**Background**
A young company sells aerial inspection to farms, forestry and pipeline owners. Its rented multicopters come home too soon, and its first customers are waiting. It needs a small electric unmanned aeroplane with fixed wings, which two people can carry to a field, rig and fly. It will buy about 50 a year, and wants the first five in users' hands within four months.

**Goals**
- Carry a 1.5 kg camera payload under the belly, up to 100 mm deep. It bolts on with four M3 screws on a 20 mm square and draws 12 V at 1 A.
- Stay up for 2.5 hours without the payload.
- Fly home after a motor fails, without a strong swing.
- Operate from mown grass and gravel with no launcher or net, with 100 mm between propeller tips and ground.
- Break down into pieces no longer than 1.1 m, with no small loose parts in the wing and tail joints.

**Constraints**
- Assembled, it stands in a van bay 2.2 m wide and 1.6 m long.
- Take-off mass with payload: at most 7.5 kg.
- Slowest flying speed with payload: at most 60 km/h.
- Strength: 3 g in flight at take-off mass, and touchdown at a sink rate of 1.8 m/s.
- Dry weather, 0 to 35 °C.
- Parts and making: at most €6,000 each without the camera.
- The maker is a small-series workshop for machining, sheet work, welding, woodwork, polymer printing, painting and electronics. Its suppliers cast, forge, mould, extrude, form tube, heat-treat and plate.

---

**What the brief turns into**

I budget 5.0 kg with batteries and 6.5 kg with the payload. The wings are sized for 4 g at that mass, 128 N each; 3 g at the permitted 7.5 kg is only 110 N. Touchdown at 7.5 kg and 1.8 m/s brings 12.2 J, so the gear is sized for 13 J. Control loads are taken at 80 km/h, where the dynamic pressure is 302 Pa.

**Two motors on one line**

Motors on the wings would swing the aircraft when one stops. One at each end of the pod keeps the thrust central. The rear propeller then needs the tail carried round it, which twin booms do.

The propellers are 241 mm across and turn in opposite directions. With the aircraft standing level, they clear the ground by 113 mm and the booms by 64. A 279 mm propeller would leave 94 mm below it, which fails the brief even then.

Cruise takes an estimated 117 W at the motors. Each motor is rated at 0.35 N m, or 366 W at 10,000 rpm, so one has power to spare for the flight home. Each has its own controller and fuse. The motor bolts to a cross-shaped aluminium mount on a plywood firewall; a turned adapter, centred on the shaft and screwed to the bell, carries the propeller.

**A wing that comes off**

A one-piece wing would be 2 m long. Two halves come to about 955 mm each. The chord falls from 212 to 110 mm, which gives about 0.31 m². At a lift coefficient of 1.5, 6.5 kg stalls at 54 km/h. Winglets finish the tips within a 2.0 m span.

The halves slide onto a carbon tube, 14 mm outside and 10 inside, and onto a 9 mm bar of 7075 behind it. With the lift centred at 460 mm, the tube carries 128 N × 410 mm at the pod's side. Over its 199 mm³ that is 263 MPa, even if the rear bar carries nothing; tubes with mostly lengthwise fibres bear 600 or more. Telescoping carbon spars continue outward.

**Skins without moulds**

Glass-epoxy skins would be lighter, but there are 26 different shapes. A mould for each would spend both the price and the four months. I print them in nylon powder, PA12, in lengths below 380 mm, then fill and paint them. The wing's skin is mostly 0.8 mm thick on close ribs.

PA12 grows by about 105 µm per metre and kelvin: 3.3 mm over a 0.9 m skin in 35 K. Carbon hardly moves. The skin is therefore bonded to the spar only at the root. Elsewhere it slides with 0.3 mm of play and 6 mm of room at the spars' ends.

**Booms, tail and captive joints**

Booms bonded to the wings would make an unwieldy load. Each 14 × 12 mm carbon boom instead slides 82 mm into an aluminium socket under the wing, and a round connector joins the tail's leads. Full dynamic pressure on the tailplane gives 22 N, or 11 N per boom at 0.67 m. Over the tube's 124 mm³ that is 60 MPa. In the design landing's 13 g, even a 1 kg tail would bring only 350.

Four M4 screws lock wings and booms. Each passes through a 7075 bush that bears directly on metal, so no plastic or glue carries the preload. A short thread in the bush keeps the undone screw. The tail is bonded to its booms while they are pinned in place, which sets the alignment.

**Control forces**

All surfaces turn on pinned nylon hinges, and servo arms and horns are equally long. The elevator is the largest surface: 0.020 m² × 302 Pa at a third of its chord needs 0.11 N m. Its servo gives 0.2 continuously and 0.55 at its peak. Flaps, ailerons and rudders need less.

The nose wheel bears about a quarter of the weight, 16 N. With 8 mm of trail and a friction of 0.8, rolling steering takes 0.10 N m; its servo gives 0.25 continuously. A lock nut clamps the milled tiller on the strut's square.

**Wheels under a hanging camera**

Landing on the belly would sacrifice the camera, so fixed tricycle gear holds the payload's face 156 mm up. The main legs are one folded bow of 7075-T6, 5 mm thick. I estimate 420 N on each wheel in the design landing. At 114 mm from the wheel's middle the bow is 40 mm wide, and its 167 mm³ sees 287 MPa. That would yield 6061-T6; 7075-T6 yields at 503.

The axles are 5 mm, of hardened 42CrMo4. At the shoulder, 420 N × 15.3 mm over 12.3 mm³ makes 524 MPa, and 580 N on one wheel 723; the steel yields at about 900. Four bolts carry the bow into a plywood box, which also ties to the rear wing bar.

**Power, heat and leads**

Two 14.8 V, 10 Ah packs work in parallel and leave through one hatch. A circuit board measures their current and fuses each motor. One arming plug cuts both motors and leaves the avionics alive. A second board makes the lower voltages. The payload has its own 12 V, 1.25 A converter, so a short there leaves the data link running.

Air enters round the spinner and through the cowl's vents, and passes the controller through the firewall. Wing leads run through a straight line of 10 mm rib holes; tail leads run inside the booms. No lead crosses a moving joint.

**Small-series work**

Plywood frames, foam pads, horns and sheet-metal plates are laser-cut flat. Round joints are turned, with milled flats or keyways. Motors, propellers, servos, wheels, tubes, packs and avionics are bought.

Former, receiver, chin camera and top antennas go into the front shell, and the rear shell is bonded on. Centre box, gear, firewalls and motors follow, then the equipment and the rear wing bar. Wings and tail are built aside and fitted to the pod. Packs, power board and steering servo come out through the hatch; other servos lie under screwed covers. The arming plug goes in last.

**Verdict on the brief**

The extra packs called for under endurance, with their mount and leads, the longer legs called for under grass and gravel, and the tail's stand aren't yet in the model that follows, and hold up its release.

- Payload: the 20 mm screw square is met. In flight, 4 g on 1.5 kg is only 60 N, but the design landing, 840 N on 6.5 kg, brings about 13 g, or 194 N on the camera, and the mount is sized for that. Each corner takes 49 N. On the plate's arm, 49 N × 17 mm over 8 mm³ is 104 MPa; 6061-T6 yields at 276. The dampers alone might not bear it, so nylon stops catch the plate once they have given 2 mm. The stops stand on bars between two webs, which lead the load into the pod's sides. The bars see up to 14 MPa and the webs 49 N × 25 mm over 79 mm³, or 16; PA12 breaks at about 45. The mount is still to be drop-tested with a camera's weight. A 100 mm camera hangs 56 mm clear when parked, and about 23 in the design landing, which springs the bow by 31 and the dampers by 2. The supply of 1.25 A is met by rating.
- Endurance: missed. 296 Wh at 140 W lasts 2.1 hours, and 1.7 with a fifth in reserve. That is at the budget of 5.0 kg; at the 5.5 kg that pieces and harness add up to, an estimated 158 W leaves 1.9 and 1.5. A third 590 g pack, fitted for good, would push the estimated take-off mass with payload past 7.5 kg. Instead, three extra packs must be removable and fly only in the camera's place, with leads of their own to the power board and a mount that bears their 204 N in the design landing. At 7.3 kg and an estimated 228 W, 740 Wh last 3.2 hours, or 2.6 with a fifth in reserve. That weight, holder included, and its cruise power have to be measured.
- Flight on one motor: power is sufficient by rating, 366 W against an estimated 205 at 7.3 kg; to be flown. Both motors still share the arming plug and power board. Whether a fault there must be survived too is open, and to be asked of the buyer.
- Grass and gravel: tip clearance is 113 mm standing level, but it is missed with the nose up: at 5° the rear propeller has 97 mm, and a hard landing takes more. Main and nose legs 10 mm longer would give 107 mm, and 104 when all of 7.5 kg rests on the main wheels and springs them by 74 N / 27 N/mm, or 3 mm. The bow can take that length in its upright feet, where it doesn't add to the 114 mm lever; the bending of a longer nose leg has yet to be worked out. The design landing springs the bow by about 31 mm, 2 × 13 J / 840 N, which still leaves 66 of the 97 mm. Rough-ground running is to be tested.
- Transport: met at about 955 mm. The joint screws stay captive; the 520 mm wing tube is loose, but not small.
- Van bay: met, at about 2.0 by 1.39 m.
- Take-off mass: the budget of 6.5 kg meets the limit. The pieces, harness and payload add up to an estimated 7.0 kg, still inside it; to be weighed.
- Slow flight: estimated at 54 km/h, or 56 at 7.0 kg and 58 in air at 35 °C; to be tested. A lift coefficient below 1.4 would miss the limit, and call for larger flaps. Patrol with payload must stay well above that, which costs endurance.
- Flight strength: sized above the required load; a proof load remains.
- Touchdown: to be drop-tested. Leg splay raises the bow's stress to an estimated 325 MPa. All 13 J on one wheel gives about 580 N, close to yield at about 620. If one-wheel drops bend the bow, it must be wider. The nose leg's load has yet to be worked out.
- Temperature: the skin's growth fits its room; heat and cold soaking remain to be tested.
- Cost: not costed; quotes and the maker's hours have to be added up before release. Printed skins, flat-cut frames and stock tubes serve it.
- First five in four months: to be proved, by a plan with suppliers' delivery times. Doing without moulds serves it.

One handling weakness remains: with both packs out, a light touch can tip the aircraft onto its tail. A stand must be supplied with it. It goes under the booms before the packs come out, and holds up the tail until they are back.

design.py (build123d, millimetres) builds the pieces and their assembly, and ends with product, the parts list, where each made piece names the folder of its shop programs. Its other words: bodies: what moves as one, the first standing still; joins: how the copies of a body hold; joints: a tree, each at 0 in the pose drawn; loops: pins that close a linkage; rolls: how it runs on the floor; cables: drawn only; order: each copy with the way it comes from, and how far; show: about six seconds of the product at work; along: threaded on before the wire is fixed; carries: the load of its use; yearly: how many are made in a year; spec: the ratings, loads, sizes and flows of such a product; drives: what moves each axis; tools: tool points with their payload. Part 1 of 4:

FILE: design.py
"""Phoenix a push-pull twin-boom electric drone. x runs along the left wing, y aft from the spinner's tip, z up."""

import functools
import itertools
import math
from typing import NamedTuple

from build123d import *


ADD, CUT = Mode.ADD, Mode.SUBTRACT
ALONG_X, ALONG_Y, ALONG_Z = Vector(1, 0, 0), Vector(0, 1, 0), Vector(0, 0, 1)


def axes(at, z, x=None):
    """A place whose Z points along z; for a screw, from the work toward its head."""
    return Location(Plane(at, x_dir=x, z_dir=z))


def other_side(place, flip="y"):
    """The mirrored place, for a piece that is its own mirror image along its axis flip."""
    plane = Plane(place)
    at, x, z = (Vector(-v.X, v.Y, v.Z) for v in (plane.origin, plane.x_dir, plane.z_dir))
    return axes(at, -z if flip == "z" else z, -x if flip == "x" else x)


def both(*places):
    return [p for place in places for p in (place, other_side(place))]


# ---------------------------------------------------------------- Pod
POD_WALL, LAP, GLUE = 1.1, 1.4, 0.15
POD_HALF, BELLY_Z, DECK_Z, POD_R = 56, 160, 290, 38
POD = (POD_HALF, BELLY_Z, DECK_Z, POD_R)
FRONT_WALL_Y, FRONT_SEAM_Y, TAPER_Y, JOINT_Y, REAR_SEAM_Y, REAR_WALL_Y = 104, 118, 150, 358, 670, 684
# Rows: y, half width, bottom, top, corner radius
FRONT_LIP = [(FRONT_WALL_Y, 53, 167, 289, 41), (FRONT_SEAM_Y, 54.5, 164, 289.5, 40)]
FRONT_COWL = [(50, 27, 203, 261, 26), (54, 34, 194, 269, 32), (61, 41, 186, 277, 38), (72, 46.5, 178, 283.5, 41), (87, 50.5, 171.5, 287.5, 42), *FRONT_LIP]
NOSE_TAPER = [FRONT_LIP[1], (134, 55.6, 161.2, 289.9, 38.6), (TAPER_Y, *POD)]
REAR_LIP = [(REAR_WALL_Y, 55, 162, 289, 39), (REAR_SEAM_Y, *POD)]
REAR_COWL = [(738, 27, 203, 261, 26), (734, 34, 194, 269, 32), (726, 42, 183, 277, 37), (714, 48.5, 173, 283.5, 39), (699, 52.8, 166, 287.3, 39), *REAR_LIP]
COWL_MOUTH, COWL_VENTS, COWL_VENT = 44, [(15, 30), (15, -34)], (13, 9)
COWL_SCREW_Z = (214, 242)
FRONT_COWL_SCREWS = both(*[axes((54.6, 112.5, z), ALONG_X) for z in COWL_SCREW_Z])
REAR_COWL_SCREWS = both(*[axes((56.2, 675.5, z), ALONG_X) for z in COWL_SCREW_Z])
HATCH_Y, HATCH_HALF, HATCH_R, LEDGE = (160, 330), 50, 8, 3
HATCH_SCREW = Pos(0, HATCH_Y[1] - 5, DECK_Z)
HATCH_LIP_AT, HATCH_LIP = Pos(-50.5, 305, 277), (15, 24, 2)  # a finger lifts the hatch by it
PLY, FIREWALL, GEAR_PLY = 3, 4, 6
FIREWALL_VENT, FIREWALL_VENTS = 21, [(33, 0), (-33, 0), (0, 35)]
FIREWALL_NUT, GEAR_NUT = (3, 4.2, 3.5, 10), (4, 5.5, 5.5, 13)  # blind nuts: thread, barrel, length, flange
FORMER_Y, FORMER_WEB, WEB, WEB_YS = 333, 9, 2, (165.5, 201, 244.5, 317.5)
SIDE_VENTS_AT, SIDE_VENT, SIDE_VENT_PITCH, SIDE_VENTS = axes((-POD_HALF, 472, 240), -ALONG_X, ALONG_Y), (20, 3.5), 7, 7

# Wing saddle. Rows: y, height of its edge, height of its crown
SADDLE_HALF, ROOT_WALL, SADDLE_WALL, SHOULDER_Z = 50, 2.4, 1.2, 272.5
SADDLE = [(JOINT_Y, SHOULDER_Z, DECK_Z), (378, 287, 302.5), (402, 299, 312.5), (432, 303.5, 317), (470, 303.5, 317.5), (520, 299.5, 312.5), (570, 290, 303.5), (600, 282, 296.5), (624, SHOULDER_Z, DECK_Z)]
SADDLE_SCREWS = both(*[axes((SADDLE_HALF, y, 276), ALONG_X) for y in (373, 599)])
GPS_AT, GPS_D, GPS_H, GPS_LEAD = Pos(0, 482, 306.5), 54, 12, (14, -18)
BOX_HALF, BOX_Y, BOX_Z, BOX_REAR_TOP, BOX_TABS, TAB = 40, (514, 594), (192, 297), 282, (215, 255), 20

# ---------------------------------------------------------------- Propeller drives; their Z points out of the pod, from the firewall
THRUST_Z, PROP_D, PROP_PITCH = 234, 241, 178  # 9.5 x 7 in
DRIVES = [axes((0, FRONT_WALL_Y, THRUST_Z), -ALONG_Y, ALONG_X), axes((0, REAR_WALL_Y, THRUST_Z), ALONG_Y, -ALONG_X)]
ROTORS = [drive * Rot(0, 0, angle) for drive, angle in zip(DRIVES, (-33, -13))]
MOUNT_T, MOUNT_HOLES, MOUNT_R, MOUNT_ARM, MOUNT_HUB = 3, 4, 24, 9, 35
MOTOR_D, MOTOR_L, MOTOR_BASE, MOTOR_CAP, SHAFT_D, SHAFT_L = 35, 42, 7, 6.9, 5, 11
MOTOR_HOLES = [(9.5, 0), (-9.5, 0), (0, 12.5), (0, -12.5)]  # the 19 x 25 M3 face of 35 mm outrunners
MOUNT_SCREWS = [Rot(0, 0, 45 + 90 * k) * Pos(MOUNT_R, 0, 0) for k in range(MOUNT_HOLES)]
ADAPTER_Z, BELL_PCD = MOUNT_T + MOTOR_L, 15  # the bell's face has four M3 holes for a bolt-on adapter
BELL_HOLES = [Rot(0, 0, 45 + 90 * k) * Pos(BELL_PCD / 2, 0, 0) for k in range(4)]
ADAPTER_HUB_D, ADAPTER_HUB, BACKPLATE_D, BACKPLATE, STUD_D, STUD, ADAPTER_BORE = 21, 13, 39, 4, 6, 21, 12
ADAPTER_HOLE, ADAPTER_SINK, SUNK_HEAD = 3.2, 7.1, 6.7
PROP_Z, PROP_HUB_D, PROP_HUB = ADAPTER_Z + ADAPTER_HUB + BACKPLATE, 18, 9
BLADE = [(5, 9, 4.6, 24), (21, 12.5, 4.2, 30), (37, 19.5, 3.3, 0), (53, 24, 2.6, 0), (70, 24, 2.1, 0), (87, 21.5, 1.7, 0), (102, 16.5, 1.3, 0), (114, 11, 1, 0), (PROP_D / 2, 6, 0.8, 0)]  # radius, chord, thickness, root angle
SPINNER_L, SPINNER_D, SPINNER_WALL, SPINNER_SCREW_R, SPINNER_BOSS = 46, 42, 1.3, 14.5, 8
SPINNER_SCREWS = [Pos(0, s * SPINNER_SCREW_R, 0) for s in (1, -1)]
ESC, ESC_Y, ESC_Z = (28, 12, 56), -38, -34  # width, height, length; its underside and inner end
ESC_SHELF_HALF, ESC_WINDOW_TOP, FIREWALL_BORE, ESC_TIE_Z = 17, -22, 33, 14


# ---------------------------------------------------------------- Wing and tail
class Section(NamedTuple):
    """A NACA four-digit aerofoil: y of its leading edge, hinge and trailing edge, and the height of its nose."""

    lead: float
    hinge: float
    trail: float
    thickness: float
    camber: float = 0
    incidence: float = 0
    height: float = 0

    def mean(self, y):
        chord, run = self.trail - self.lead, y - self.lead
        arch = 1 - ((run / chord - 0.4) / (0.4 if run < 0.4 * chord else 0.6)) ** 2
        return self.height + self.camber * chord * arch - run * math.tan(math.radians(self.incidence))

    def half(self, y):
        chord = self.trail - self.lead
        u = max(y - self.lead, 0) / chord
        return 5 * self.thickness * chord * (0.2969 * u**0.5 - 0.126 * u - 0.3516 * u**2 + 0.2843 * u**3 - 0.1036 * u**4) + u * TRAILING_EDGE / 2

    def blend(self, other, share):
        return Section(*(a + (b - a) * share for a, b in zip(self, other)))


class Foil(NamedTuple):
    """A straight-tapered surface: X along its span, Y aft, Z toward its horns."""

    place: Location
    span: tuple
    root: Section
    tip: Section

    def at(self, x):
        return self.root.blend(self.tip, (x - self.span[0]) / (self.span[1] - self.span[0]))

    def point(self, x, y):
        return self.place * axes((x, y, self.at(x).mean(y)), ALONG_X, ALONG_Y)

    def bend(self, radius, angle):
        """The place of a section beyond the tip, swung about a centre that lies radius below it."""
        return self.place * Pos(self.span[1], 0, -radius) * Rot(0, angle, 0) * Pos(0, 0, radius)


class Control(NamedTuple):
    """A hinged surface: its foil, its ends, its hinge lugs, where its horn stands."""

    foil: Foil
    span: tuple
    lugs: tuple
    horn: float
    arm: float


SKIN, NOSE_SKIN, RIB, END_RIB, TRAILING_EDGE, COVE_GAP, END_GAP = 0.8, 0.6, 0.9, 1.4, 0.9, 0.7, 1
ROOT_X, FLAP_X, AILERON_X, TIP_X = SADDLE_HALF + 0.5, 215, 555, 895
WING = Foil(Pos(0, 0, 281.5), (ROOT_X, 958), Section(380, 541, 592, 0.135, 0.05, 2, -1), Section(414, 497.5, 524, 0.135, 0.05, 2, -1.2))
WINGLET_R, WINGLET_ANGLE, WINGLET_L, WINGLET_RIB = 26, 80, 90, 927
WINGLET_BLEND = [WING.tip, Section(421, 0, 523, 0.125, 0.045, 1.5, -0.9), Section(431, 0, 522, 0.115, 0.04, 1, -0.6), Section(444, 0, 522, 0.105, 0.035, 0.5, -0.3), Section(459, 0, 523, 0.1, 0.03)]
WINGLET_TOP = Section(521, 0, 544, 0.11, 0.03)
ROOT_RIBS, FLAP_RIBS = (76, 102, 128, 154, 179, 201), (*range(250, 433, 26), 478, 504, 530)  # spaced so that the skin bears a fingertip
AILERON_RIBS = (582, 610, 637, *range(684, 867, 26))
SPAR_Y, SPAR_Z, REAR_JOINER_Y, REAR_JOINER_Z, WIRE_Y, WIRE_HOLE, PEG_YS, PEG_D, PEG = 438, 284.5, 524, 283, 453, 10, (424, 482), 5, 8  # the wire holes lie in one line and pass a servo's plug
PEG_FLOAT = 0.4  # the rear peg's socket is a slot, so much longer each way along the chord
MAIN_JOINER, REAR_JOINER_D, REAR_JOINER_HALF, JOINER_CHAMFER, SPAR_SEAT = (14, 10, -260, 260), 9, 205, 1, 10
JOINER_ROOM, SPAR_PLUG, JOINER_PAD = 5, 6, (13, 6)  # beyond each end of the main joiner, a plug stops the outer spar and its glue
SPAR_PLUG_X = MAIN_JOINER[3] + JOINER_ROOM
INNER_SPAR, OUTER_SPAR, TIP_SPAR = (16, 14.1, ROOT_X + 0.5, 391), (14, 12.1, SPAR_PLUG_X + SPAR_PLUG, 601), (12, 10, 545, 905)  # outside, inside, from, to
# The skin is bonded to the spar in its root seat only, and slides on the rest: 40 K move its tip by 3.8. The spar's steps lie between ribs
SPAR_PLAY, SPAR_END_ROOM = 0.3, 6
SPAR_AXIS, REAR_JOINER_AXIS = axes((0, SPAR_Y, SPAR_Z), ALONG_X, ALONG_Y), axes((0, REAR_JOINER_Y, REAR_JOINER_Z), ALONG_X, ALONG_Y)
# Wings and booms are locked from below by captive screws to DIN 7964, each in a bush that it clamps onto the joiner or the boom's socket
LOCK_D, LOCK_L, LOCK_THREAD, LOCK_SHANK, LOCK_SINK, LOCK_WASHER = 4, 18, 6, 2.8, 5, (7.6, 4.4, 0, 1.8)
BUSH_D, BUSH_L, BUSH_THREAD, BUSH_BORE, BUSH_SADDLE, BUSH_CHAMFER, BUSH_BOSS = 9, 8.5, 2, 4.5, 1, 0.3, 13
WING_LOCK_X, JOINER_PIN_X, JOINER_PIN = 166, 48.5, (2, 14)
WING_LOCKS = both(axes((WING_LOCK_X, REAR_JOINER_Y, REAR_JOINER_Z - REAR_JOINER_D / 2 - BUSH_L), -ALONG_Z, ALONG_X))
WING_PLUG_AT, WING_PLUG, WING_PLUG_NOSE, WING_PLUG_FLOAT = axes((ROOT_X, 481, 285), ALONG_X, ALONG_Y), (26, 11, 10), (20, 6, 5), 0.8
WING_CONTACTS, CONTACT_PLAY = (15, 2, 4), 0.05  # the socket's rows of pins, as one blade in a slot of the plug
WING_SOCKET_AT = axes((SADDLE_HALF, WING_PLUG_AT.position.Y, WING_PLUG_AT.position.Z), -ALONG_X, ALONG_Y)
WING_FLANGE, WING_FLANGE_SEAT = (40, 13, 2), 4  # sunk, with the heads of its screws
WING_FLANGE_HOLES = [axes((s * 16.5, 0, WING_FLANGE_SEAT - WING_FLANGE[2]), -ALONG_Z) for s in (1, -1)]
PITOT_AT, PITOT_DROP, PITOT_D, PITOT_TIP, PITOT_END = Pos(-398, 420, 273.5), 27, 5, -40, 16
PITOT_DUCT, PITOT_DUCT_D, PITOT_DUCT_R = [(0, 0, 1), (0, 0, -6), (0, 24, -17), (0, 24, -PITOT_DROP), (0, PITOT_END, -PITOT_DROP)], 4, 4  # from the wing to the probe's back
BLADE_AT, FITTING_SCREW_X = Pos(-244, 458, 274), 11

BOOM_X, BOOM_Z, BOOM_D, BOOM_BORE, BOOM_END_Y = 190, 255, 14, 12, 1181
BOOM_AXIS = axes((BOOM_X, 0, BOOM_Z), ALONG_Y, ALONG_X)
PYLON_HALF, PYLON_BOTTOM, PYLON_Y = 11.5, 241, (468, 566, 578)
PYLON_NOSE = [(PYLON_Y[0] - 0.2, PYLON_HALF, PYLON_BOTTOM), (459, 11.3, 242.5), (451, 10, 249), (443, 7.5, 259), (435, 3.5, 270)]  # y, half width, bottom
SOCKET_Y, SOCKET_D, SOCKET_L, SOCKET_STOP, BOOM_PLUG_D, BOOM_PIN_Y = 458, 17, 102, 20, 10, 500
SOCKET_FLAT, SOCKET_FLAT_L, PYLON_SCREW_Y, PYLON_SCREW_SEAT, RECEPTACLE_L = 7, 14, 463, 11.7, 18  # flat and screw's seat from the boom's axis
FERRULE_Y, FERRULE, FERRULE_SPIGOT, PLUG_KEY = SOCKET_Y + SOCKET_STOP, 30, 22, 3
SOCKET_BORE, SPIGOT_D, PIN_HOLE = BOOM_D + 0.1, BOOM_BORE - 0.1, 4.3
FERRULE_WEB, FERRULE_WAY, FERRULE_WAY_UP = 10, 5, 2.3  # the solid web that the pin screws into, and the leads' way through it
BOOM_LOCKS = both(axes((BOOM_X, BOOM_PIN_Y, BOOM_Z - SOCKET_D / 2 - BUSH_L), -ALONG_Z, ALONG_Y))

TAIL_HALF, TAIL_Z, CORNER_R, FIN_CANT, FIN_ROOT = 176, 261, 30, 30, 24
# The tail's Z points down. Arched upward by 2%, its line of no lift stands 0.7 degrees nose up, and it trims the cruise with the elevator neutral
TAIL_SECTION = Section(1180, 1333, 1390, 0.09, -0.02, 1.5)
TAIL = Foil(axes((0, 0, TAIL_Z), -ALONG_Z, -ALONG_X), (-TAIL_HALF, TAIL_HALF), TAIL_SECTION, TAIL_SECTION)
FIN = Foil(TAIL.bend(CORNER_R, 90 - FIN_CANT) * Pos(-FIN_ROOT, 0, 0), (FIN_ROOT, 192), Section(1179, 1334, 1389, 0.092), Section(1240, 1325, 1358, 0.092))
FIN_CAP = [(199, 1243.5, 0.088), (205, 1249, 0.076), (209.5, 1257, 0.058), (212.5, 1268, 0.034)]  # span, leading edge, thickness
RUDDER_TIP = 198  # span at its trailing edge
TAIL_RIBS, FIN_RIBS, TAIL_STUB = (*range(-150, -41, 27), *range(6, 147, 28)), (72, 102, 132, 162), 12
TAIL_SOCKET = [(1111, 19, 255), (1150, 19, 255), (1190, 20, 255), (1230, 19, 256.5), (1270, 14, 260), (1310, 5, 264.5)]  # y, diameter, height
TAIL_BEAD_D, TAIL_BEAD = 21.5, 8  # round the socket's mouth
KEEL, KEEL_T = [(1135, 8), (1250, 17), (1270, 17), (1330, 10), (1368, 1), (1376, -20), (1215, -20), (1190, 0)], 2  # the fin's plane, carried on under the corner: y, depth below the boom's axis
TAIL_SPAR, TAIL_SPAR_Y, TAIL_WIRE_Y, TAIL_SCREW_Y = (8, 6, -TAIL_HALF - TAIL_STUB, TAIL_HALF + TAIL_STUB), 1240, 1262, 1292
TAIL_DUCT_RISE = 4  # degrees, from the boom's end into the fin's root
TAIL_SCREW = TAIL.point(TAIL_HALF, TAIL_SCREW_Y) * Pos(0, 0, 6)

WING_ARM, TAIL_ARM = 16, 32
FLAP = Control(WING, (FLAP_X + END_GAP, AILERON_X - END_GAP / 2), (245, 385, 525), 474, WING_ARM)
AILERON = Control(WING, (AILERON_X + END_GAP / 2, TIP_X - END_GAP), (585, 725, 865), 680, WING_ARM)
ELEVATOR = Control(TAIL, (END_GAP - TAIL_HALF, TAIL_HALF - END_GAP), (-150, 25, 150), 0, TAIL_ARM)
RUDDER = Control(FIN, (FIN_ROOT + 2.5, 207), (42, 170), 67, TAIL_ARM)
HINGE_LEAF, HINGE_PIN, HINGE_PLAY, HINGE_BARREL = (11, 12.5, 0.9), 0.8, 0.04, 2.4  # pinned nylon hinges; a leaf's width, reach and thickness
HINGE_FLOAT, HINGE_CLEAR, LUG_T, LUG_PLAY = 0.75, 1.6, 4.4, 1  # the leaves find their own places along their slots before the glue sets
HORN_PAD = (9, 14, 1.5)  # behind the horns of elevator and rudders

# Linkages are parallelograms: X along the hinge, the servo's shaft at Y = -LINK, arm and horn along Z
LINK, HORN_T, HORN_EYE, HORN_FOOT = 48, 2, 3.2, (6, 20, -0.5)
SERVO, SERVO_TOP, SERVO_SHAFT, SERVO_HOLES, SERVO_LUG = (30, 30, 10), -4, 8, 18.5, 1.5  # 30 x 10 wing servo; its shaft lies 8 ahead of its middle
SERVO_X = SERVO_TOP - SERVO[0] / 2
HATCH_CROWN, HATCH_SEAT, DOUBLER_Z, SERVO_HATCH = 6.7, 4.4, 3, (31, 45)
BALL_D, BALL_X, BALL_L, ROD_END = 4.8, 4.4, 5.4, 8

# ---------------------------------------------------------------- Landing gear
WHEEL_D, WHEEL_W, TYRE_R, HUB_D, HUB_W, AXLE_D, WHEEL_PLAY, COLLAR_D, COLLAR_W = 86, 33, 9, 34, 30, 5, 0.3, 10, 6
TYRE_GROOVE = 1.2  # one at each shoulder of the tread
COLLAR_BORE = 5.1  # model wheel collar for 5 mm wire
AXLE_Z, TRACK, MAIN_Y, NOSE_Y, STRUT_Y = WHEEL_D / 2, 298, 566, 192, 184
BOW_T, BOW_R, BOW_TOP, BOW_KNEE, BOW_ANKLE, BOW_TOE, BOW_W, BOW_FOOT_W, BOW_CORNER = 5, 25, 158, 48, (125, 70), 33, 40, 21, 4
BOW_SEAT_W, BOW_SEAT_X = 52, (26, 35)  # wider across its bolts, by what their holes take
BOW_SCREWS = [axes((x, MAIN_Y + y, BOW_TOP - BOW_T), -ALONG_Z) for x in (20, -20) for y in (-10, 10)]
GEAR_PAD_Z, GEAR_HALF, BOW_HOLE, AXLE_HOLE = 165, 30, 4.5, 5.3
GEAR_WEB, GEAR_WEB_LAP, GEAR_WEB_ROOT, GEAR_WEB_ROOM = 2, 15, 7, 1  # wall, lap on the box's side, height of the flared root, room to the box's walls
AXLE_X, AXLE_HEX, AXLE_THREAD, AXLE_OUT, AXLE_FILLET = BOW_ANKLE[0] + BOW_T / 2, 10, 15, 50, 0.8
AXLE_SHOULDER = TRACK / 2 - HUB_W / 2 - WHEEL_PLAY - AXLE_X
BLOCK_D, BLOCK_Z, BLOCK_NECK, BLOCK_TOP, BLOCK_PCD, NOSE_PAD_Z, NOSE_PLATE = 26, 146, 14, 209.7, 20, 166, (44, 32)
NOSE_PLATE_T = 2  # it spreads the load of the block's screw heads over the shell's pad
BLOCK_HOLES = [Rot(0, 0, 45 + 90 * k) * Pos(BLOCK_PCD / 2, 0, 0) for k in range(4)]
STRUT_D, STRUT_Z, PIVOT_D, STRUT_BORE, STRUT_PIN_D, STRUT_PIN_ZS = 9, 110, 7, 24, 2, (116, 127)
LEG_R, LEG_OFFSET, LEG_Z, LEG_END = 7.5, 24, 97, 30  # the offset clears the tyre by the wire's least bends
TILLER_Z, TILLER_T, TILLER_HUB, TILLER_EYE = BLOCK_TOP + 0.3, 7, 16, 7
TILLER_SQUARE, TILLER_PILOT, SQUARE_L, SQUARE_CHAMFER, STRUT_STUD_D, STRUT_STUD, TILLER_WASHER = 5, 5.1, 6, 0.7, 4, 9, (9, 4.3, 0, 0.8)
JOURNAL_D, STRUT_SQUARE, LEG_BORE, STRUT_TOP = PIVOT_D - 0.08, TILLER_SQUARE - 0.04, AXLE_D + 0.1, TILLER_Z + SQUARE_L + STRUT_STUD
STEERING = axes((0, STRUT_Y, TILLER_Z + TILLER_T - HORN_T / 2), ALONG_X, ALONG_Z)
STEER_SERVO, STEER_LUG, STEER_HOLES = (30, 16, 32), (-13, -11), 19.5  # mini servo: high, wide, long

# ---------------------------------------------------------------- Equipment
PACK, PACK_Y, TRAY_Z, TRAY_HALF, STRAP_W, STRAP_T, STRAP_YS = (55, 146, 35), 241, 231, 36.5, 20, 1.2, (207, 277)
LOWER_PACK_X, PACK_PAD, PAD_SQUEEZE, TONGUE = -27.5, (15, 22, 3), 1, (50, 3.5)  # the second pack stands on edge under the tray
PACK_R, PACK_PLAY, CRADLE_PAD, CRADLE_FLOOR, CRADLE_WALL = 2.5, 4, 6, 24, 1.2  # beside and behind it, foam takes up what packs differ and swell by
LOWER_PACK_Y = WEB_YS[3] - PACK_PLAY - PACK[1] / 2
LIFTER_Y, LIFTER_T, LIFTER_TAB = 232, 0.6, (-39.5, 262)  # the lower pack's lifting strap; x and top of its tab
CRADLE_Z, CRADLE_X = TRAY_Z - PACK_PAD[2] + PAD_SQUEEZE - PACK[0], (LOWER_PACK_X - PACK[2] / 2 - PACK_PLAY, LOWER_PACK_X + PACK[2] / 2 + LIFTER_T)
CRADLE_PADS = [axes((CRADLE_X[0], 211, 194), ALONG_X, ALONG_Y), axes((LOWER_PACK_X, WEB_YS[3], CRADLE_Z + 8), -ALONG_Y, ALONG_Z)]
TRAY_SCREWS = [Pos(x, y, TRAY_Z + PLY) for x, y in ((32.5, WEB_YS[2] + WEB / 2), (-38, WEB_YS[3] + 4.5))]
BAY_Z, BAY_FLOOR, BAY_RIB, BAY_X, BAY_Y = 183, 2, 2.5, (3, 43), (366, 508)
BAY_SCREWS = [Pos(x, y, BAY_Z + BAY_FLOOR) for x, y in ((26, 372), (26, 502), (-8, 374), (-8, 504))]
RADIO, RADIO_AT, RADIO_HOLES = (30, 95, 56), Pos(24, 440, BAY_Z + BAY_FLOOR + BAY_RIB), 35
BAY_DECK_Z = RADIO_AT.position.Z + RADIO[2] + 1
PILOT, PILOT_AT, PILOT_PAD = (38, 70, 16), Pos(23, 432, BAY_DECK_Z + BAY_FLOOR), 3
PORT_DEPTH, PILOT_PORTS, RADIO_PORTS = 1.5, (5, 11), (30, 44)
BUZZER_AT = Pos(30, 480, BAY_DECK_Z + BAY_FLOOR)
BOARD, BOARD_R, BOARD_AT, BOARD_COVER_H, BOARD_COVER_LOW = (54, 76, 1.6), 3, Pos(20.5, 287, 179), 20, 9
BOARD_HOLES = [(x, y) for x in (22.5, -22.5) for y in (-33.5, 33.5)]
XT60, XT60_PITCH, XT90_PITCH, XT60_AT = (8.1, 15.6, 24), 7.2, 11, [(-7, -9), (-19.5, -21.5)]  # rear and front controller
XT60_PINS = [Pos(0, s * XT60_PITCH / 2) for s in (1, -1)]
PACK_LEADS, ARMING_LEADS, FEED_LEAD, SENSE_LEAD = [(17, -16), (17, 0)], [(11, 25), (-13, 25)], (23.5, 23.5), (6, 35)  # soldered into the power board
PACK_LEAD_HOLE, ARMING_LEAD_HOLE, FEED_LEAD_HOLE, FEED_PITCH = 3.75, 4.4, 1.6, 4.8
PACK_LEAD_PADS = [Pos(0, s * 4) for s in (1, -1)]  # plus and minus
SUPPLY_BOARD, SUPPLY_AT = (112, 48, 1.6), axes((0, 440, 218), -ALONG_X, -ALONG_Y)  # on the avionics tray's far flank, by the vents
SUPPLY_HOLES = [(x, y) for x in (50, -50) for y in (-20, 20)]
OUTLET_AT, INLET_AT, SWITCH_PLUG_AT = [(x, 19.5) for x in (33, 11, -11, -33)], (50.5, 8), (-51, 0)  # outlets: 12 V, two of 6 V, and 5 V
PAYLOAD_OUTLET_AT = (42, OUTLET_AT[0][1])
RECEIVER, RECEIVER_AT = (40, 22, 30), Pos(0, 139, 230)
WHIP_ANGLE, WHIP_Y, WHIP_D, WHIP_H, WHIP_HEX = 28, 151, 12, 9, (9, 3)
WHIPS = both(Pos(POD_HALF - POD_R, WHIP_Y, DECK_Z - POD_R) * Rot(0, WHIP_ANGLE, 0) * Pos(0, 0, POD_R))
DOME_AT, DOME_D, DOME_H, MAST_D, MAST_L, MAST_THREAD, MAST_BORE = Pos(0, 345, DECK_Z), 22, 19, 16, 54, 10, 6.8
SIDE_ANTENNAS = both(axes((POD_HALF, 546, 204), ALONG_X, -ALONG_Z))
CAMERA_AT, CAMERA_D, CAMERA_L = axes((0, 119, 155.5), ALONG_Y), 15, 28
BEACON_AT, RANGE_AT, RANGE_LUG = Pos(0, 370, BELLY_Z), Pos(0, 499, BELLY_Z), 15
PAYLOAD_AT, PAYLOAD_SQUARE, STANDOFF_D, STANDOFF_L = Pos(0, 427, BELLY_Z - 3.5), 20, 4.2, 20  # the face that a camera bolts to
PAYLOAD_HOLES = [Pos(s * PAYLOAD_SQUARE / 2, t * PAYLOAD_SQUARE / 2) for s in (1, -1) for t in (-1, 1)]
PAYLOAD_HUB, PAYLOAD_ARM, PAYLOAD_T, DAMPER, DAMPERS = 34, 12, 2, 8, [(x, y) for x in (24, -24) for y in (-30, 30)]
PAYLOAD_PLATE_AT = PAYLOAD_AT * Pos(0, 0, STANDOFF_L - PAYLOAD_T)
PAYLOAD_STOP = 2  # the dampers give by this much in a hard landing, before stops catch the plate
ARMING_AT, SAFETY_AT, SWITCH_AT, PAYLOAD_SOCKET_AT = (axes((-POD_HALF, y, 210), -ALONG_X, ALONG_Y) for y in (380, 412, 440, 470))
ARMING_BODY, ARMING_FLANGE, ARMING_WALL, ARMING_HOLES = (22, 11, 18), (38, 15, 3), 3, [Pos(s * 15, 0) for s in (1, -1)]  # the XT90E panel socket, fitted from inside
PANEL_BODY, PANEL_FLANGE, PANEL_HOLES = (16, 8.4, 12), (27, 12, 2), [Pos(s * 10.25, 0, 2) for s in (1, -1)]  # the XT60E panel socket; the main switch has its flange
PACK_SOCKETS, PLUG_GRIP = [axes((43.5, y, TRAY_Z + PLY), ALONG_Z, ALONG_Y) for y in (271, 303)], 15  # under the hatch, beside the upper pack


# ================================================================ Features and sketches that many pieces use
def block(x0, x1, y0, y1, z0, z1, mode=ADD, on=Location()):
    with Locations(on * Pos((x0 + x1) / 2, (y0 + y1) / 2, (z0 + z1) / 2)):
        Box(abs(x1 - x0), abs(y1 - y0), abs(z1 - z0), mode=mode)


def rounds(places, d, z0, z1, mode=ADD):
    """A boss or a hole along the Z of each place."""
    with Locations(*[place * Pos(0, 0, (z0 + z1) / 2) for place in places]):
        Cylinder(d / 2, abs(z1 - z0), mode=mode)


def lead_ins(places, d, size=0.8):
    """Chamfers the mouth of a bore that runs against each place's Z."""
    with Locations(*[place * Pos(0, 0, -size / 2) for place in places]):
        Cone(d / 2 - 0.2, d / 2 + size + 0.2, size + 0.4, mode=CUT)


HERE = [Location()]


def plate(width, length, radius, on=Location()):
    with BuildSketch(Plane(on)) as sketch:
        RectangleRounded(width, length, radius)
    return sketch.sketch


def outline(plane, points):
    with BuildSketch(plane) as sketch:
        with BuildLine():
            Polyline(*points, close=True)
        make_face()
    return sketch.sketch


def turned(*points):
    """Revolves a profile of (radius, z) about Z."""
    revolve(outline(Plane.XZ, points), Axis.Z)


def curve(points):
    return Edge.make_spline([Vector(p) for p in points], parameters=list(range(len(points))))


def closed(*edges):
    """The face inside these edges, with straight lines across the gaps between them."""
    gaps = [(a @ 1, b @ 0) for a, b in zip(edges, edges[1:] + edges[:1])]
    return Face(Wire([*edges, *(Edge.make_line(a, b) for a, b in gaps if (a - b).length > 1e-6)]))


def across(y):
    return Plane((0, y, 0), x_dir=ALONG_X, z_dir=-ALONG_Y)


def mirrored(piece):
    with BuildPart() as twin:
        add(piece)
        mirror(about=Plane.YZ, mode=Mode.REPLACE)
    return twin.part


# ================================================================ Wing and tail
def aerofoil(s):
    ys = [(math.copysign(1, k), s.lead + (s.trail - s.lead) * (k / 12) ** 2) for k in range(12, -13, -1)]
    return closed(curve([(0, y, s.mean(y) + side * s.half(y)) for side, y in ys]))


def aerofoil_room(s, hinged=False):
    """What is left inside the skin, which thickens at the nose; before a hinge it ends at the rear web."""
    inside = lambda y: s.half(y) - (SKIN + NOSE_SKIN * max(1 - (y - s.lead) / 10, 0)) * math.hypot(1, s.half(y + 1) - s.half(y) + abs(s.mean(y + 1) - s.mean(y)))
    free = [y for k in range(400) if inside(y := s.lead + (s.trail - s.lead) * k / 400) > 0.4]
    end = s.hinge - s.half(s.hinge) - COVE_GAP - 0.9 if hinged else free[-1]
    ys = [free[0] + (end - free[0]) * (k / 10) * (0.15 + 0.085 * k) for k in range(11)]
    return closed(curve([(0, y, s.mean(y) + inside(y)) for y in ys]), curve([(0, y, s.mean(y) - inside(y)) for y in ys[::-1]]))


def hinged_room(s):
    return aerofoil_room(s, True)


def cove(s):
    """All that a control surface takes from its aerofoil."""
    r, z = s.half(s.hinge) + COVE_GAP, s.mean(s.hinge)
    lip, rise = s.hinge - 0.68 * r, r * math.sqrt(1 - 0.68**2)
    arc = Edge.make_three_point_arc((0, lip, z - rise), (0, s.hinge - r, z), (0, lip, z + rise))
    corners = [(0, lip, z + 25), (0, s.trail + 9, z + 25), (0, s.trail + 9, z - 25), (0, lip, z - 25)]
    return closed(arc, Edge.make_line(*corners[:2]), Edge.make_line(*corners[2:]))


def wedge(s, wall=0):
    """A control surface: a round nose about the hinge, and flat sides to the trailing edge."""
    r, drop = s.half(s.hinge), s.mean(s.trail) - s.mean(s.hinge)
    chord = math.hypot(s.trail - s.hinge, drop)
    taper, r = math.asin((r - TRAILING_EDGE / 2) / chord), r - wall
    end = (r - TRAILING_EDGE / 2) / math.sin(taper)
    nose = Edge.make_three_point_arc((0, r * math.sin(taper), -r * math.cos(taper)), (0, -r, 0), (0, r * math.sin(taper), r * math.cos(taper)))
    face = closed(nose, Edge.make_line((0, end, TRAILING_EDGE / 2), (0, end, -TRAILING_EDGE / 2)))
    return Pos(0, s.hinge, s.mean(s.hinge)) * Rot(droop(s), 0, 0) * face


def wedge_room(s):
    return wedge(s, SKIN)


def panel(foil, profile, x0, x1, mode=ADD):
    loft([foil.place * Pos(x, 0, 0) * profile(foil.at(x)) for x in (x0, x1)], ruled=True, mode=mode)


def bays(foil, profile, x0, ribs, x1):
    """The rooms between the ribs."""
    edges = [x0 + END_RIB, *(x + s * RIB / 2 for x in ribs for s in (-1, 1)), x1 - END_RIB]
    for a, b in zip(edges[::2], edges[1::2]):
        panel(foil, profile, a, b)


def rib_holes(foil, ribs, shares):
    for x in ribs:
        s = foil.at(x)
        for y in (s.lead + share * (s.trail - s.lead) for share in shares):
            rounds([foil.point(x, y)], round(2 * s.half(y) - 6.5), -RIB, RIB, CUT)


def hinge_place(foil, x):
    """On the hinge line: X along it, Y aft."""
    a, b = (Vector(v, (s := foil.at(v)).hinge, s.mean(s.hinge)) for v in (x, x + 10))
    return foil.place * axes(a, (b - a).cross(ALONG_Y), b - a)


def droop(s):
    """The angle of a control surface's middle line."""
    return math.degrees(math.atan2(s.mean(s.trail) - s.mean(s.hinge), s.trail - s.hinge))


def fixed_leaves(control):
    """The places of its hinges, all on one line."""
    return [hinge_place(control.foil, control.horn) * Pos(x - control.horn, 0, 0) for x in control.lugs]


def moving_leaves(control):
    return [at * Rot(droop(control.foil.at(x)), 0, 0) for x, at in zip(control.lugs, fixed_leaves(control))]


def leaf_slot(at, way):
    width, reach, thick = HINGE_LEAF
    block(-width / 2 - HINGE_FLOAT, width / 2 + HINGE_FLOAT, 0, way * (reach + 0.5), -thick / 2 - GLUE, thick / 2 + GLUE, CUT, at)


def linkage(control):
    """The places of the horn and of the servo's middle; the servo lies under its hatch, level with the skin."""
    foil, hinge = control.foil, hinge_place(control.foil, control.horn)
    p = (foil.place.inverse() * hinge * Pos(SERVO_X, SERVO_SHAFT - LINK, 0)).position
    skin = lambda y: foil.at(p.X).mean(y) + foil.at(p.X).half(y)
    slope = (skin(p.Y + 15) - skin(p.Y - 15)) / 30
    tilt = -math.degrees(math.asin((skin(p.Y) - p.Z - HATCH_CROWN - SERVO_SHAFT * slope) / LINK))
    horn = hinge * Rot(tilt, 0, 0)
    return horn, horn * Pos(0, -LINK, 0) * Rot(math.degrees(math.atan(slope)) - tilt, 0, 0) * Pos(SERVO_X, SERVO_SHAFT, 0)


SERVO_SCREWS = [Pos(0, s * SERVO_HOLES, 0) for s in (1, -1)]


def servo_posts(control):
    """Two posts for the servo's lugs, a doubler round its opening, and a half rib before it"""
    foil, servo = control.foil, linkage(control)[1]
    s = foil.at(x := control.horn + SERVO_X)
    block(x - RIB / 2, x + RIB / 2, s.lead - 5, s.lead + 0.31 * (s.trail - s.lead), -30, 30, CUT, foil.place)
    for screw in SERVO_SCREWS:
        block(-3.5, 3.5, -3.2, 3.2, -30, -SERVO_LUG / 2, CUT, servo * screw)
    extrude(plate(SERVO_HATCH[0] + 6, SERVO_HATCH[1] + 6, 5, servo * Pos(0, 0, DOUBLER_Z)), 12, mode=CUT)


def hinge_and_servo_bay(control):
    """In the fixed part: the cove, a slotted lug for each hinge, the servo's opening, its arm's slot and its pilot holes."""
    (x0, x1), servo = control.span, linkage(control)[1]
    panel(control.foil, cove, x0 - 1.5, x1 + 7, CUT)
    for x, at in zip(control.lugs, fixed_leaves(control)):
        web, half = (s := control.foil.at(x)).half(s.hinge) + COVE_GAP + 0.3, HINGE_LEAF[0] / 2
        block(-half - 2, half + 2, -HINGE_LEAF[1], -web, -LUG_T / 2, LUG_T / 2, ADD, at)
        block(-half, half, -web - 1, -HINGE_CLEAR, -LUG_T / 2, LUG_T / 2, ADD, at)
        leaf_slot(at, -1)
    extrude(plate(SERVO_HATCH[0] + 0.6, SERVO_HATCH[1] + 0.6, 3, servo * Pos(0, 0, 1)), 12, mode=CUT)
    block(SERVO[0] / 2, 1.8 - SERVO_X, -SERVO_SHAFT - 8.5, 8.5 - SERVO_SHAFT, 1, 13, CUT, servo)
    rounds([servo * screw for screw in SERVO_SCREWS], 1.7, -5.7, 0, CUT)


def control_surface(control):
    """Hollow, with a solid knuckle round each hinge and under the horn; powder leaves through its nose."""
    foil, (x0, x1), horn = control.foil, control.span, linkage(control)[0]
    solid = sorted([*((x - 8, x + 8) for x in control.lugs), (control.horn - 3.5, control.horn + 3.5)])
    edges = [x0 + 2, *(x for pair in solid for x in pair), x1 - (12 if control is RUDDER else 2)]
    rooms = [(a, b) for a, b in zip(edges[::2], edges[1::2]) if b - a > 9]
    with BuildPart() as surface:
        panel(foil, wedge, x0, x1)
        for a, b in rooms:
            panel(foil, wedge_room, a, b, CUT)
        rounds([hinge_place(foil, x) * Rot(90, 0, 0) for a, b in rooms for x in ((a + 8, b - 8) if b - a > 40 else [(a + b) / 2])], 4.2, 1.5, 10, CUT)
        for at in moving_leaves(control):
            block(-HINGE_LEAF[0] / 2 - LUG_PLAY, HINGE_LEAF[0] / 2 + LUG_PLAY, -12, HINGE_CLEAR, -12, 12, CUT, at)
            leaf_slot(at, 1)
        if foil is not WING:
            s = foil.at(control.horn)
            pad = hinge_place(foil, control.horn) * Rot(droop(s), 0, 0) * Pos(0, (HORN_FOOT[0] + HORN_FOOT[1]) / 2, -1)
            extrude(plate(*HORN_PAD[:2], 2, pad), 1 - s.half(s.hinge) - HORN_PAD[2])
        block(-HORN_T / 2 - GLUE, HORN_T / 2 + GLUE, HORN_FOOT[0] - GLUE, HORN_FOOT[1] + GLUE, HORN_FOOT[2], 12, CUT, horn)
        if control is RUDDER:
            tip = foil.at(x1)
            extrude(outline(Plane(foil.place), [(x1, tip.hinge), (RUDDER_TIP, tip.trail + 3), (x1 + 5, tip.trail + 3), (x1 + 5, tip.hinge)]), 10, both=True, mode=CUT)
    return surface.part


def pylon_section(y, half, bottom):
    top, centre = SPAR_Z - 1.5, bottom + half
    return closed(Edge.make_three_point_arc((BOOM_X - half, y, centre), (BOOM_X, y, bottom), (BOOM_X + half, y, centre)), Edge.make_line((BOOM_X + half, y, top), (BOOM_X - half, y, top)))


def spar_seats(*seats):
    """Solid from skin to skin at the ends of a length, where it bears on the spar. Seats: the spar, the end's x, and the way inward"""
    for (outside, *_), x, inward in seats:
        block(x, x + inward * SPAR_SEAT, SPAR_Y - outside / 2 - 1.2, SPAR_Y + outside / 2 + 1.2, SPAR_Z - 30, SPAR_Z + 30, CUT)


def pegs(x):
    """Two at each joint of the skin: bonded into sockets in the length before, they clock it and lap the butt joint"""
    return [WING.point(x, y) for y in PEG_YS]


def round_and_slot(x, d, z0, z1):
    """Round at the front peg, which places the next length; slotted at the rear one, which only clocks it."""
    front, rear = pegs(x)
    rounds([front], d, z0, z1, CUT)
    with BuildSketch(Plane(rear).offset(z0)) as slot:
        SlotCenterToCenter(2 * PEG_FLOAT, d)
    extrude(slot.sketch, z1 - z0, mode=CUT)


def peg_bosses(x):
    round_and_slot(x, PEG_D + 3, -PEG, 0)


def peg_sockets(x):
    round_and_slot(x, PEG_D + 0.2, -PEG - 1, 1)


def bush_pockets(places):
    rounds(places, BUSH_D + 2 * GLUE, -BUSH_L - BUSH_SADDLE - 0.5, 0, CUT)


def connector_boss(at):
    extrude(plate(WING_FLANGE[0] + 3, WING_FLANGE[1] + 3, 4, at), WING_PLUG[2] - 0.5, mode=CUT)


def connector_pocket(at):
    """For a half of the wing's connector, which is screwed in from outside and draws out with its leads."""
    extrude(plate(WING_FLANGE[0] + 0.3, WING_FLANGE[1] + 0.3, 2.5, at * Pos(0, 0, -1)), WING_FLANGE_SEAT + 1, mode=CUT)
    block(-WING_PLUG[0] / 2 - 0.15, WING_PLUG[0] / 2 + 0.15, -WING_PLUG[1] / 2 - 0.15, WING_PLUG[1] / 2 + 0.15, 0, WING_PLUG[2], CUT, at)
    rounds([at * hole for hole in WING_FLANGE_HOLES], 1.7, -WING_PLUG[2], 0, CUT)


PYLON_SCREW = axes((BOOM_X, PYLON_SCREW_Y, BOOM_Z - PYLON_SCREW_SEAT), -ALONG_Z)


@functools.cache
def make_left_wing_root():
    """A key in the pylon's bore clocks the boom's socket by its flat, and stops it."""
    front, back, tail = PYLON_Y
    side = [(front, PYLON_BOTTOM - 1), (back - 4, PYLON_BOTTOM - 1), (tail, 272), *((y, WING.point(BOOM_X, y).position.Z) for y in (tail, 550, 520, front))]
    with BuildPart() as root:
        extrude(pylon_section(front, PYLON_HALF, PYLON_BOTTOM), tail - front, dir=ALONG_Y)
        extrude(outline(Plane.YZ.offset(BOOM_X), side), 2 * PYLON_HALF, both=True, mode=Mode.INTERSECT)
        panel(WING, aerofoil, ROOT_X, FLAP_X)
        rounds(WING_LOCKS[:1], BUSH_BOSS, -BUSH_L, -1)
        with BuildPart(mode=CUT):
            bays(WING, aerofoil_room, ROOT_X, ROOT_RIBS, FLAP_X)
            block(BOOM_X - 9, BOOM_X + 9, front + 3, back - 14, BOOM_Z + SOCKET_D / 2 + 2, 279)
            rounds([REAR_JOINER_AXIS], REAR_JOINER_D + 2.4, ROOT_X, FLAP_X, CUT)
            spar_seats((INNER_SPAR, ROOT_X, 1), (INNER_SPAR, FLAP_X, -1))
            peg_bosses(FLAP_X)
            rounds(WING_LOCKS[:1], BUSH_BOSS, -30, 0, CUT)
            connector_boss(WING_PLUG_AT)
        rounds([SPAR_AXIS], INNER_SPAR[0] + SPAR_PLAY, ROOT_X - 1, FLAP_X + 1, CUT)
        rounds([REAR_JOINER_AXIS], REAR_JOINER_D + 0.3, ROOT_X - 1, FLAP_X + 1, CUT)
        rounds([WING.point(x, WIRE_Y) for x in (ROOT_X, *ROOT_RIBS, FLAP_X)], WIRE_HOLE, -4, 4, CUT)
        lead_ins([axes((ROOT_X, REAR_JOINER_Y, REAR_JOINER_Z), -ALONG_X)], REAR_JOINER_D + 0.3)
        rib_holes(WING, ROOT_RIBS[:4], (0.13, 0.48))
        rounds([WING.point(x, 552) for x in ROOT_RIBS], 5, -RIB, RIB, CUT)
        peg_sockets(FLAP_X)
        connector_pocket(WING_PLUG_AT)
        rounds([BOOM_AXIS], SOCKET_D + 0.2, front - 1, tail + 5, CUT)
        block(BOOM_X - 6, BOOM_X + 6, front, SOCKET_Y + SOCKET_FLAT_L, BOOM_Z + SOCKET_FLAT + 0.1, BOOM_Z + SOCKET_D / 2 + 1)
        bush_pockets([WING_LOCKS[0], BOOM_LOCKS[0]])
        rounds([Pos(BOOM_X, WIRE_Y, 0)], WIRE_HOLE, 265, 280, CUT)
    return root.part


def make_right_wing_root():
    return mirrored(make_left_wing_root())


def wing_length(control, x0, ribs, x1, spars, fittings=()):
    """A length of the left wing with its control surface's cove. It is bonded to its neighbours and slides on the spar."""
    screws = [at * Pos(s * FITTING_SCREW_X, 0, 0) for at in fittings for s in (1, -1)]
    with BuildPart() as wing:
        panel(WING, aerofoil, x0, x1)
        for at in fittings:
            extrude(plate(31, 14, 5, at), 5)
        with BuildPart(mode=CUT):
            bays(WING, hinged_room, x0, ribs, x1)
            servo_posts(control)
            spar_seats((spars[0], x0, 1), (spars[1], x1, -1))
            peg_bosses(x1)
            for at in fittings:
                block(-16, 16, -4, 4, -1, 8.5, CUT, at)
        hinge_and_servo_bay(control)
        for outside, _, start, end in (INNER_SPAR, OUTER_SPAR, TIP_SPAR):
            rounds([SPAR_AXIS], outside + SPAR_PLAY, start, end + SPAR_END_ROOM, CUT)
        rounds([WING.point(x, WIRE_Y) for x in (x0, *ribs, x1)], WIRE_HOLE, -4, 4, CUT)
        rib_holes(WING, ribs, (0.5, 0.62))
        rounds(pegs(x0), PEG_D, -PEG, 1)
        peg_sockets(x1)
        if fittings:
            rounds(screws, 2.2, -1, 9, CUT)
            rounds(fittings, 4.5, -1, 9, CUT)
    return wing.part


def make_left_wing_middle():
    return wing_length(FLAP, FLAP_X, FLAP_RIBS, AILERON_X, (INNER_SPAR, OUTER_SPAR))


def make_right_wing_middle():
    return mirrored(wing_length(FLAP, FLAP_X, FLAP_RIBS, AILERON_X, (INNER_SPAR, OUTER_SPAR), [other_side(PITOT_AT, "x"), other_side(BLADE_AT, "x")]))


@functools.cache
def make_left_wing_outer():
    return wing_length(AILERON, AILERON_X, AILERON_RIBS, TIP_X, (OUTER_SPAR, TIP_SPAR))


def make_right_wing_outer():
    return mirrored(make_left_wing_outer())


@functools.cache
def make_left_winglet():
    bends = [WING.bend(-WINGLET_R, -WINGLET_ANGLE * k / (len(WINGLET_BLEND) - 1)) for k in range(len(WINGLET_BLEND))]
    with BuildPart() as winglet:
        for profile, start, share, mode in ((aerofoil, TIP_X, 1, ADD), (aerofoil_room, TIP_X + END_RIB, 0.5, CUT)):
            with BuildPart(mode=mode):
                panel(WING, profile, start, WING.span[1])
                loft([place * profile(s) for place, s in zip(bends, WINGLET_BLEND)])
                loft([bends[-1] * Pos(WINGLET_L * t, 0, 0) * profile(WINGLET_BLEND[-1].blend(WINGLET_TOP, t)) for t in (0, share)], ruled=True)
                if mode is CUT:
                    block(WINGLET_RIB - RIB / 2, WINGLET_RIB + RIB / 2, 400, 540, 260, 300, CUT)
        rounds(pegs(TIP_X), PEG_D, -PEG, 1)
        rounds([SPAR_AXIS], TIP_SPAR[0] + SPAR_PLAY, TIP_X - 1, TIP_SPAR[3] + SPAR_END_ROOM, CUT)
        rounds([WING.point(x, WIRE_Y) for x in (TIP_X, WINGLET_RIB)], WIRE_HOLE, -1, 4, CUT)
    return winglet.part


def make_right_winglet():
    return mirrored(make_left_winglet())


@functools.cache
def make_left_flap():
    return control_surface(FLAP)


def make_right_flap():
    return mirrored(make_left_flap())


@functools.cache
def make_left_aileron():
    return control_surface(AILERON)

def make_right_aileron():
    return mirrored(make_left_aileron())


def make_pylon_nose():
    """Covers the boom's plug; it sits on the end of the socket, and its screw also holds the receptacle."""
    with BuildPart() as nose:
        loft([pylon_section(*row) for row in PYLON_NOSE])
        loft([Pos(0, 0, 0.5) * pylon_section(y + 1, half - 1.6, bottom + 1.5) for y, half, bottom in PYLON_NOSE[1:4]], mode=CUT)
        extrude(WING.place * Pos(BOOM_X, 0, -0.3) * aerofoil(WING.at(BOOM_X)), 20, both=True, mode=CUT)
        rounds([BOOM_AXIS], SOCKET_D + 0.2, SOCKET_Y - 0.5, PYLON_Y[0], CUT)
        rounds([PYLON_SCREW], 3.4, -5, 0, CUT)
        rounds([PYLON_SCREW], 6.2, 0, 5, CUT)
    return nose.part


def make_pitot_mast():
    """Under the right wing. The probe stops on a shoulder, and its lead, threaded in first, runs up a duct from the room behind it."""
    rows = [(-2, 2, 20, 5), (-10, 7, 21, 6), (-18, 12, 19, 6), (3 - PITOT_DROP, 14, 15, 4.5)]  # z, middle, half chord, half thickness
    with BuildPart() as mast:
        extrude(plate(31, 14, 5), -2)
        for z, y, chord, half in rows:
            with BuildSketch(Plane.XY.offset(z)), Locations((0, y)):
                Ellipse(half, chord)
        loft()
        rounds([axes((0, 0, -PITOT_DROP), ALONG_Y)], PITOT_D + 3.5, -2, 30)
        rounds([axes((0, 0, -PITOT_DROP), ALONG_Y)], PITOT_D + 0.2, -3, PITOT_END, CUT)
        lead_ins([axes((0, -2, -PITOT_DROP), -ALONG_Y)], PITOT_D + 0.2, 0.4)
        with BuildLine():
            FilletPolyline(*PITOT_DUCT, radius=PITOT_DUCT_R)
        with BuildSketch(Plane(PITOT_DUCT[0])):
            Circle(PITOT_DUCT_D / 2)
        sweep(mode=CUT)
        rounds([Pos(s * FITTING_SCREW_X, 0, 0) for s in (1, -1)], 3.2, -3, 1, CUT)
    return mast.part


def make_tailplane():
    inserts = both(TAIL_SCREW * Pos(0, 0, -6))
    with BuildPart() as tail:
        panel(TAIL, aerofoil, *TAIL.span)
        with BuildPart(mode=CUT):
            bays(TAIL, hinged_room, -TAIL_HALF, TAIL_RIBS, TAIL_HALF)
            servo_posts(ELEVATOR)
            rounds(inserts, 9, -9.5, 0, CUT)
        hinge_and_servo_bay(ELEVATOR)
        rounds([TAIL.point(0, TAIL_SPAR_Y)], TAIL_SPAR[0] + 0.2, -TAIL_HALF - 1, TAIL_HALF + 1, CUT)
        rounds([TAIL.point(0, TAIL_WIRE_Y)], WIRE_HOLE, -TAIL_HALF - 1, TAIL_HALF + 1, CUT)
        rib_holes(TAIL, TAIL_RIBS, (0.15, 0.56))
        rounds(inserts, 4, -7.5, 1, CUT)
    return tail.part


def make_elevator():
    return control_surface(ELEVATOR)


@functools.cache
def make_right_fin():
    """Fin, corner, keel and boom socket in one."""
    corner = [(TAIL.bend(CORNER_R, (90 - FIN_CANT) * k / 4), TAIL_SECTION.blend(FIN.root, k / 4)) for k in range(5)]
    cap = [(FIN.span[1], FIN.tip), *((x, FIN.tip._replace(lead=lead, thickness=t)) for x, lead, t in FIN_CAP)]
    boom, spar = other_side(BOOM_AXIS), TAIL.point(TAIL_HALF, TAIL_SPAR_Y)
    with BuildPart() as fin:
        loft([place * aerofoil(s) for place, s in corner])
        panel(FIN, aerofoil, *FIN.span)
        loft([FIN.place * Pos(x, 0, 0) * aerofoil(s) for x, s in cap])
        for y, d, z in TAIL_SOCKET:
            with BuildSketch(across(y)), Locations((-BOOM_X, z)):
                Circle(d / 2)
        loft()
        rounds([boom], TAIL_BEAD_D, TAIL_SOCKET[0][0], TAIL_SOCKET[0][0] + TAIL_BEAD)
        keel = Plane(Pos(-BOOM_X, 0, BOOM_Z) * Rot(0, -FIN_CANT, 0) * axes((0, 0, 0), -ALONG_X, ALONG_Y))
        extrude(outline(keel, KEEL), KEEL_T / 2, both=True)
        with BuildPart(mode=CUT):
            loft([TAIL.bend(CORNER_R, (90 - FIN_CANT) * t) * aerofoil_room(TAIL_SECTION.blend(FIN.root, t)) for t in (0.1, 0.3, 0.5, 0.7, 0.94)])
            bays(FIN, hinged_room, FIN_ROOT - END_RIB + 0.3, FIN_RIBS, FIN.span[1] + END_RIB - 1)
            servo_posts(RUDDER)
            rounds([TAIL_SCREW], 9, -7, 30, CUT)
            block(-5.5, 5.5, -20, 20, -1, TAIL_STUB - 0.5, CUT, spar)
            rounds([boom], BOOM_D + 4, TAIL_SOCKET[0][0], BOOM_END_Y + 4, CUT)
        hinge_and_servo_bay(RUDDER)
        rounds([boom], BOOM_D + 0.2, TAIL_SOCKET[0][0] - 1, BOOM_END_Y, CUT)
        rounds([boom * Pos(0, 0, BOOM_END_Y) * Rot(-TAIL_DUCT_RISE, 0, 0)], BOOM_BORE - 1, -1, 52, CUT)
        rounds([spar], TAIL_SPAR[0] + 0.25, -1, TAIL_STUB + 1, CUT)
        lead_ins([spar * Rot(180, 0, 0)], TAIL_SPAR[0] + 0.25)
        rounds([TAIL.point(TAIL_HALF, TAIL_WIRE_Y)], WIRE_HOLE, -1, 5, CUT)
        rounds([FIN.point(FIN_ROOT, TAIL_WIRE_Y)], WIRE_HOLE, -4, 2, CUT)
        rounds([FIN.point(x, TAIL_WIRE_Y) for x in FIN_RIBS], 6.5, -4, 2, CUT)
        rounds([TAIL_SCREW], 3.4, -7, 0, CUT)
        rounds([TAIL_SCREW], 6.2, 0, 30, CUT)
    return fin.part


def make_left_fin():
    return mirrored(make_right_fin())


@functools.cache
def make_right_rudder():
    return control_surface(RUDDER)


def make_left_rudder():
    return mirrored(make_right_rudder())


def make_servo_hatch():
    half, end = SERVO_HATCH[1] / 2, HATCH_CROWN - 0.6
    top = Edge.make_three_point_arc((0, -half - 1, end), (0, 0, HATCH_CROWN), (0, half + 1, end))
    with BuildPart() as hatch:
        extrude(plate(*SERVO_HATCH, 3, Pos(0, 0, SERVO[2] / 2 + 0.2)), 3)
        rounds(SERVO_SCREWS, 6.6, SERVO_LUG / 2, 7)
        extrude(closed(top, Edge.make_line((0, half + 1, 0), (0, -half - 1, 0))), SERVO_HATCH[0], both=True, mode=Mode.INTERSECT)
        rounds(SERVO_SCREWS, 2.5, 0, 8, CUT)
        rounds(SERVO_SCREWS, 4.6, HATCH_SEAT, 8, CUT)
    return hatch.part


def make_horn(arm):
    """Flat: X aft along the surface, Y up to the eye."""
    front, back, floor = HORN_FOOT
    with BuildPart() as horn:
        with BuildSketch():
            with BuildLine():
                eye = CenterArc((0, arm), HORN_EYE, 40, 180)
                Polyline(eye @ 1, (front, 6.8), (front, floor), (back, floor), (back, 4.5), eye @ 0)
            make_face()
        extrude(amount=HORN_T)
        rounds([Pos(0, arm)], 2, 0, HORN_T, CUT)
    return horn.part


def make_wing_horn():
    return make_horn(WING_ARM)


def make_tail_horn():
    return make_horn(TAIL_ARM)


def tube(outside, inside, z0, z1):
    with BuildPart() as length:
        rounds(HERE, outside, z0, z1)
        rounds(HERE, inside, z0, z1, CUT)
    return length.part


def cross_hole(z):
    return axes((0, 0, z), ALONG_X)


def make_inner_spar():
    with BuildPart() as spar:
        add(tube(*INNER_SPAR))
        lead_ins([axes((0, 0, INNER_SPAR[2]), -ALONG_Z)], INNER_SPAR[1], 0.5)
    return spar.part


def make_spar_plug():
    """Bonded into the inner spar against a gauge from its root; the groove carries the glue in."""
    r, middle = INNER_SPAR[1] / 2 - GLUE, SPAR_PLUG / 2
    with BuildPart() as plug:
        turned((0, 0), (r - 0.5, 0), (r, 0.5), (r, middle - 1), (r - 0.5, middle), (r, middle + 1), (r, SPAR_PLUG), (0, SPAR_PLUG))
    return plug.part


def make_joiner_pad():
    """On the plug: squeezed by 1, the two keep the main joiner centred, and each gives way by 3 more."""
    with BuildPart() as pad:
        rounds(HERE, JOINER_PAD[0], 0, JOINER_PAD[1])
    return pad.part


def make_main_joiner():
    with BuildPart() as joiner:
        add(tube(*MAIN_JOINER))
        chamfer(joiner.edges().filter_by(GeomType.CIRCLE).group_by(SortBy.RADIUS)[-1], JOINER_CHAMFER)
    return joiner.part


JOINER_HOLES = [axes((0, -REAR_JOINER_D / 2, s * WING_LOCK_X), -ALONG_Y) for s in (1, -1)]


def make_rear_joiner():
    """Bonded into the pod. Its cross pin lies in a keyway there, so that the countersunk lock holes look down, over those of the wings."""
    with BuildPart() as joiner:
        rounds(HERE, REAR_JOINER_D, -REAR_JOINER_HALF, REAR_JOINER_HALF)
        chamfer(joiner.edges().filter_by(GeomType.CIRCLE), JOINER_CHAMFER)
        rounds(JOINER_HOLES, LOCK_D, -REAR_JOINER_D - 1, 1, CUT)
        lead_ins(JOINER_HOLES, LOCK_D, (LOCK_SINK - LOCK_D) / 2)
        rounds([cross_hole(JOINER_PIN_X)], JOINER_PIN[0], -REAR_JOINER_D, REAR_JOINER_D, CUT)
    return joiner.part


def lock_bush(seat):
    """Its saddle bears on a round seat along X, so that no plastic or glue is clamped. The screw's thread, once through the short one at z = 0, is captive in the bore behind it."""
    r, bore, end = BUSH_D / 2, BUSH_BORE / 2, -BUSH_L - BUSH_SADDLE
    with BuildPart() as bush:
        turned((LOCK_D / 2, 0), (r - BUSH_CHAMFER, 0), (r, -BUSH_CHAMFER), (r, end), (bore, end), (bore, -BUSH_THREAD), (LOCK_D / 2, -BUSH_THREAD))
        rounds([cross_hole(-BUSH_L - seat / 2)], seat, -BUSH_D, BUSH_D, CUT)
    return bush.part


def make_wing_lock_bush():
    return lock_bush(REAR_JOINER_D)


def make_boom_lock_bush():
    return lock_bush(SOCKET_D)


def under_boom(z):
    """On the boom's axis, in the frame of its fittings, whose Y points down."""
    return axes((0, 0, z), ALONG_Y)
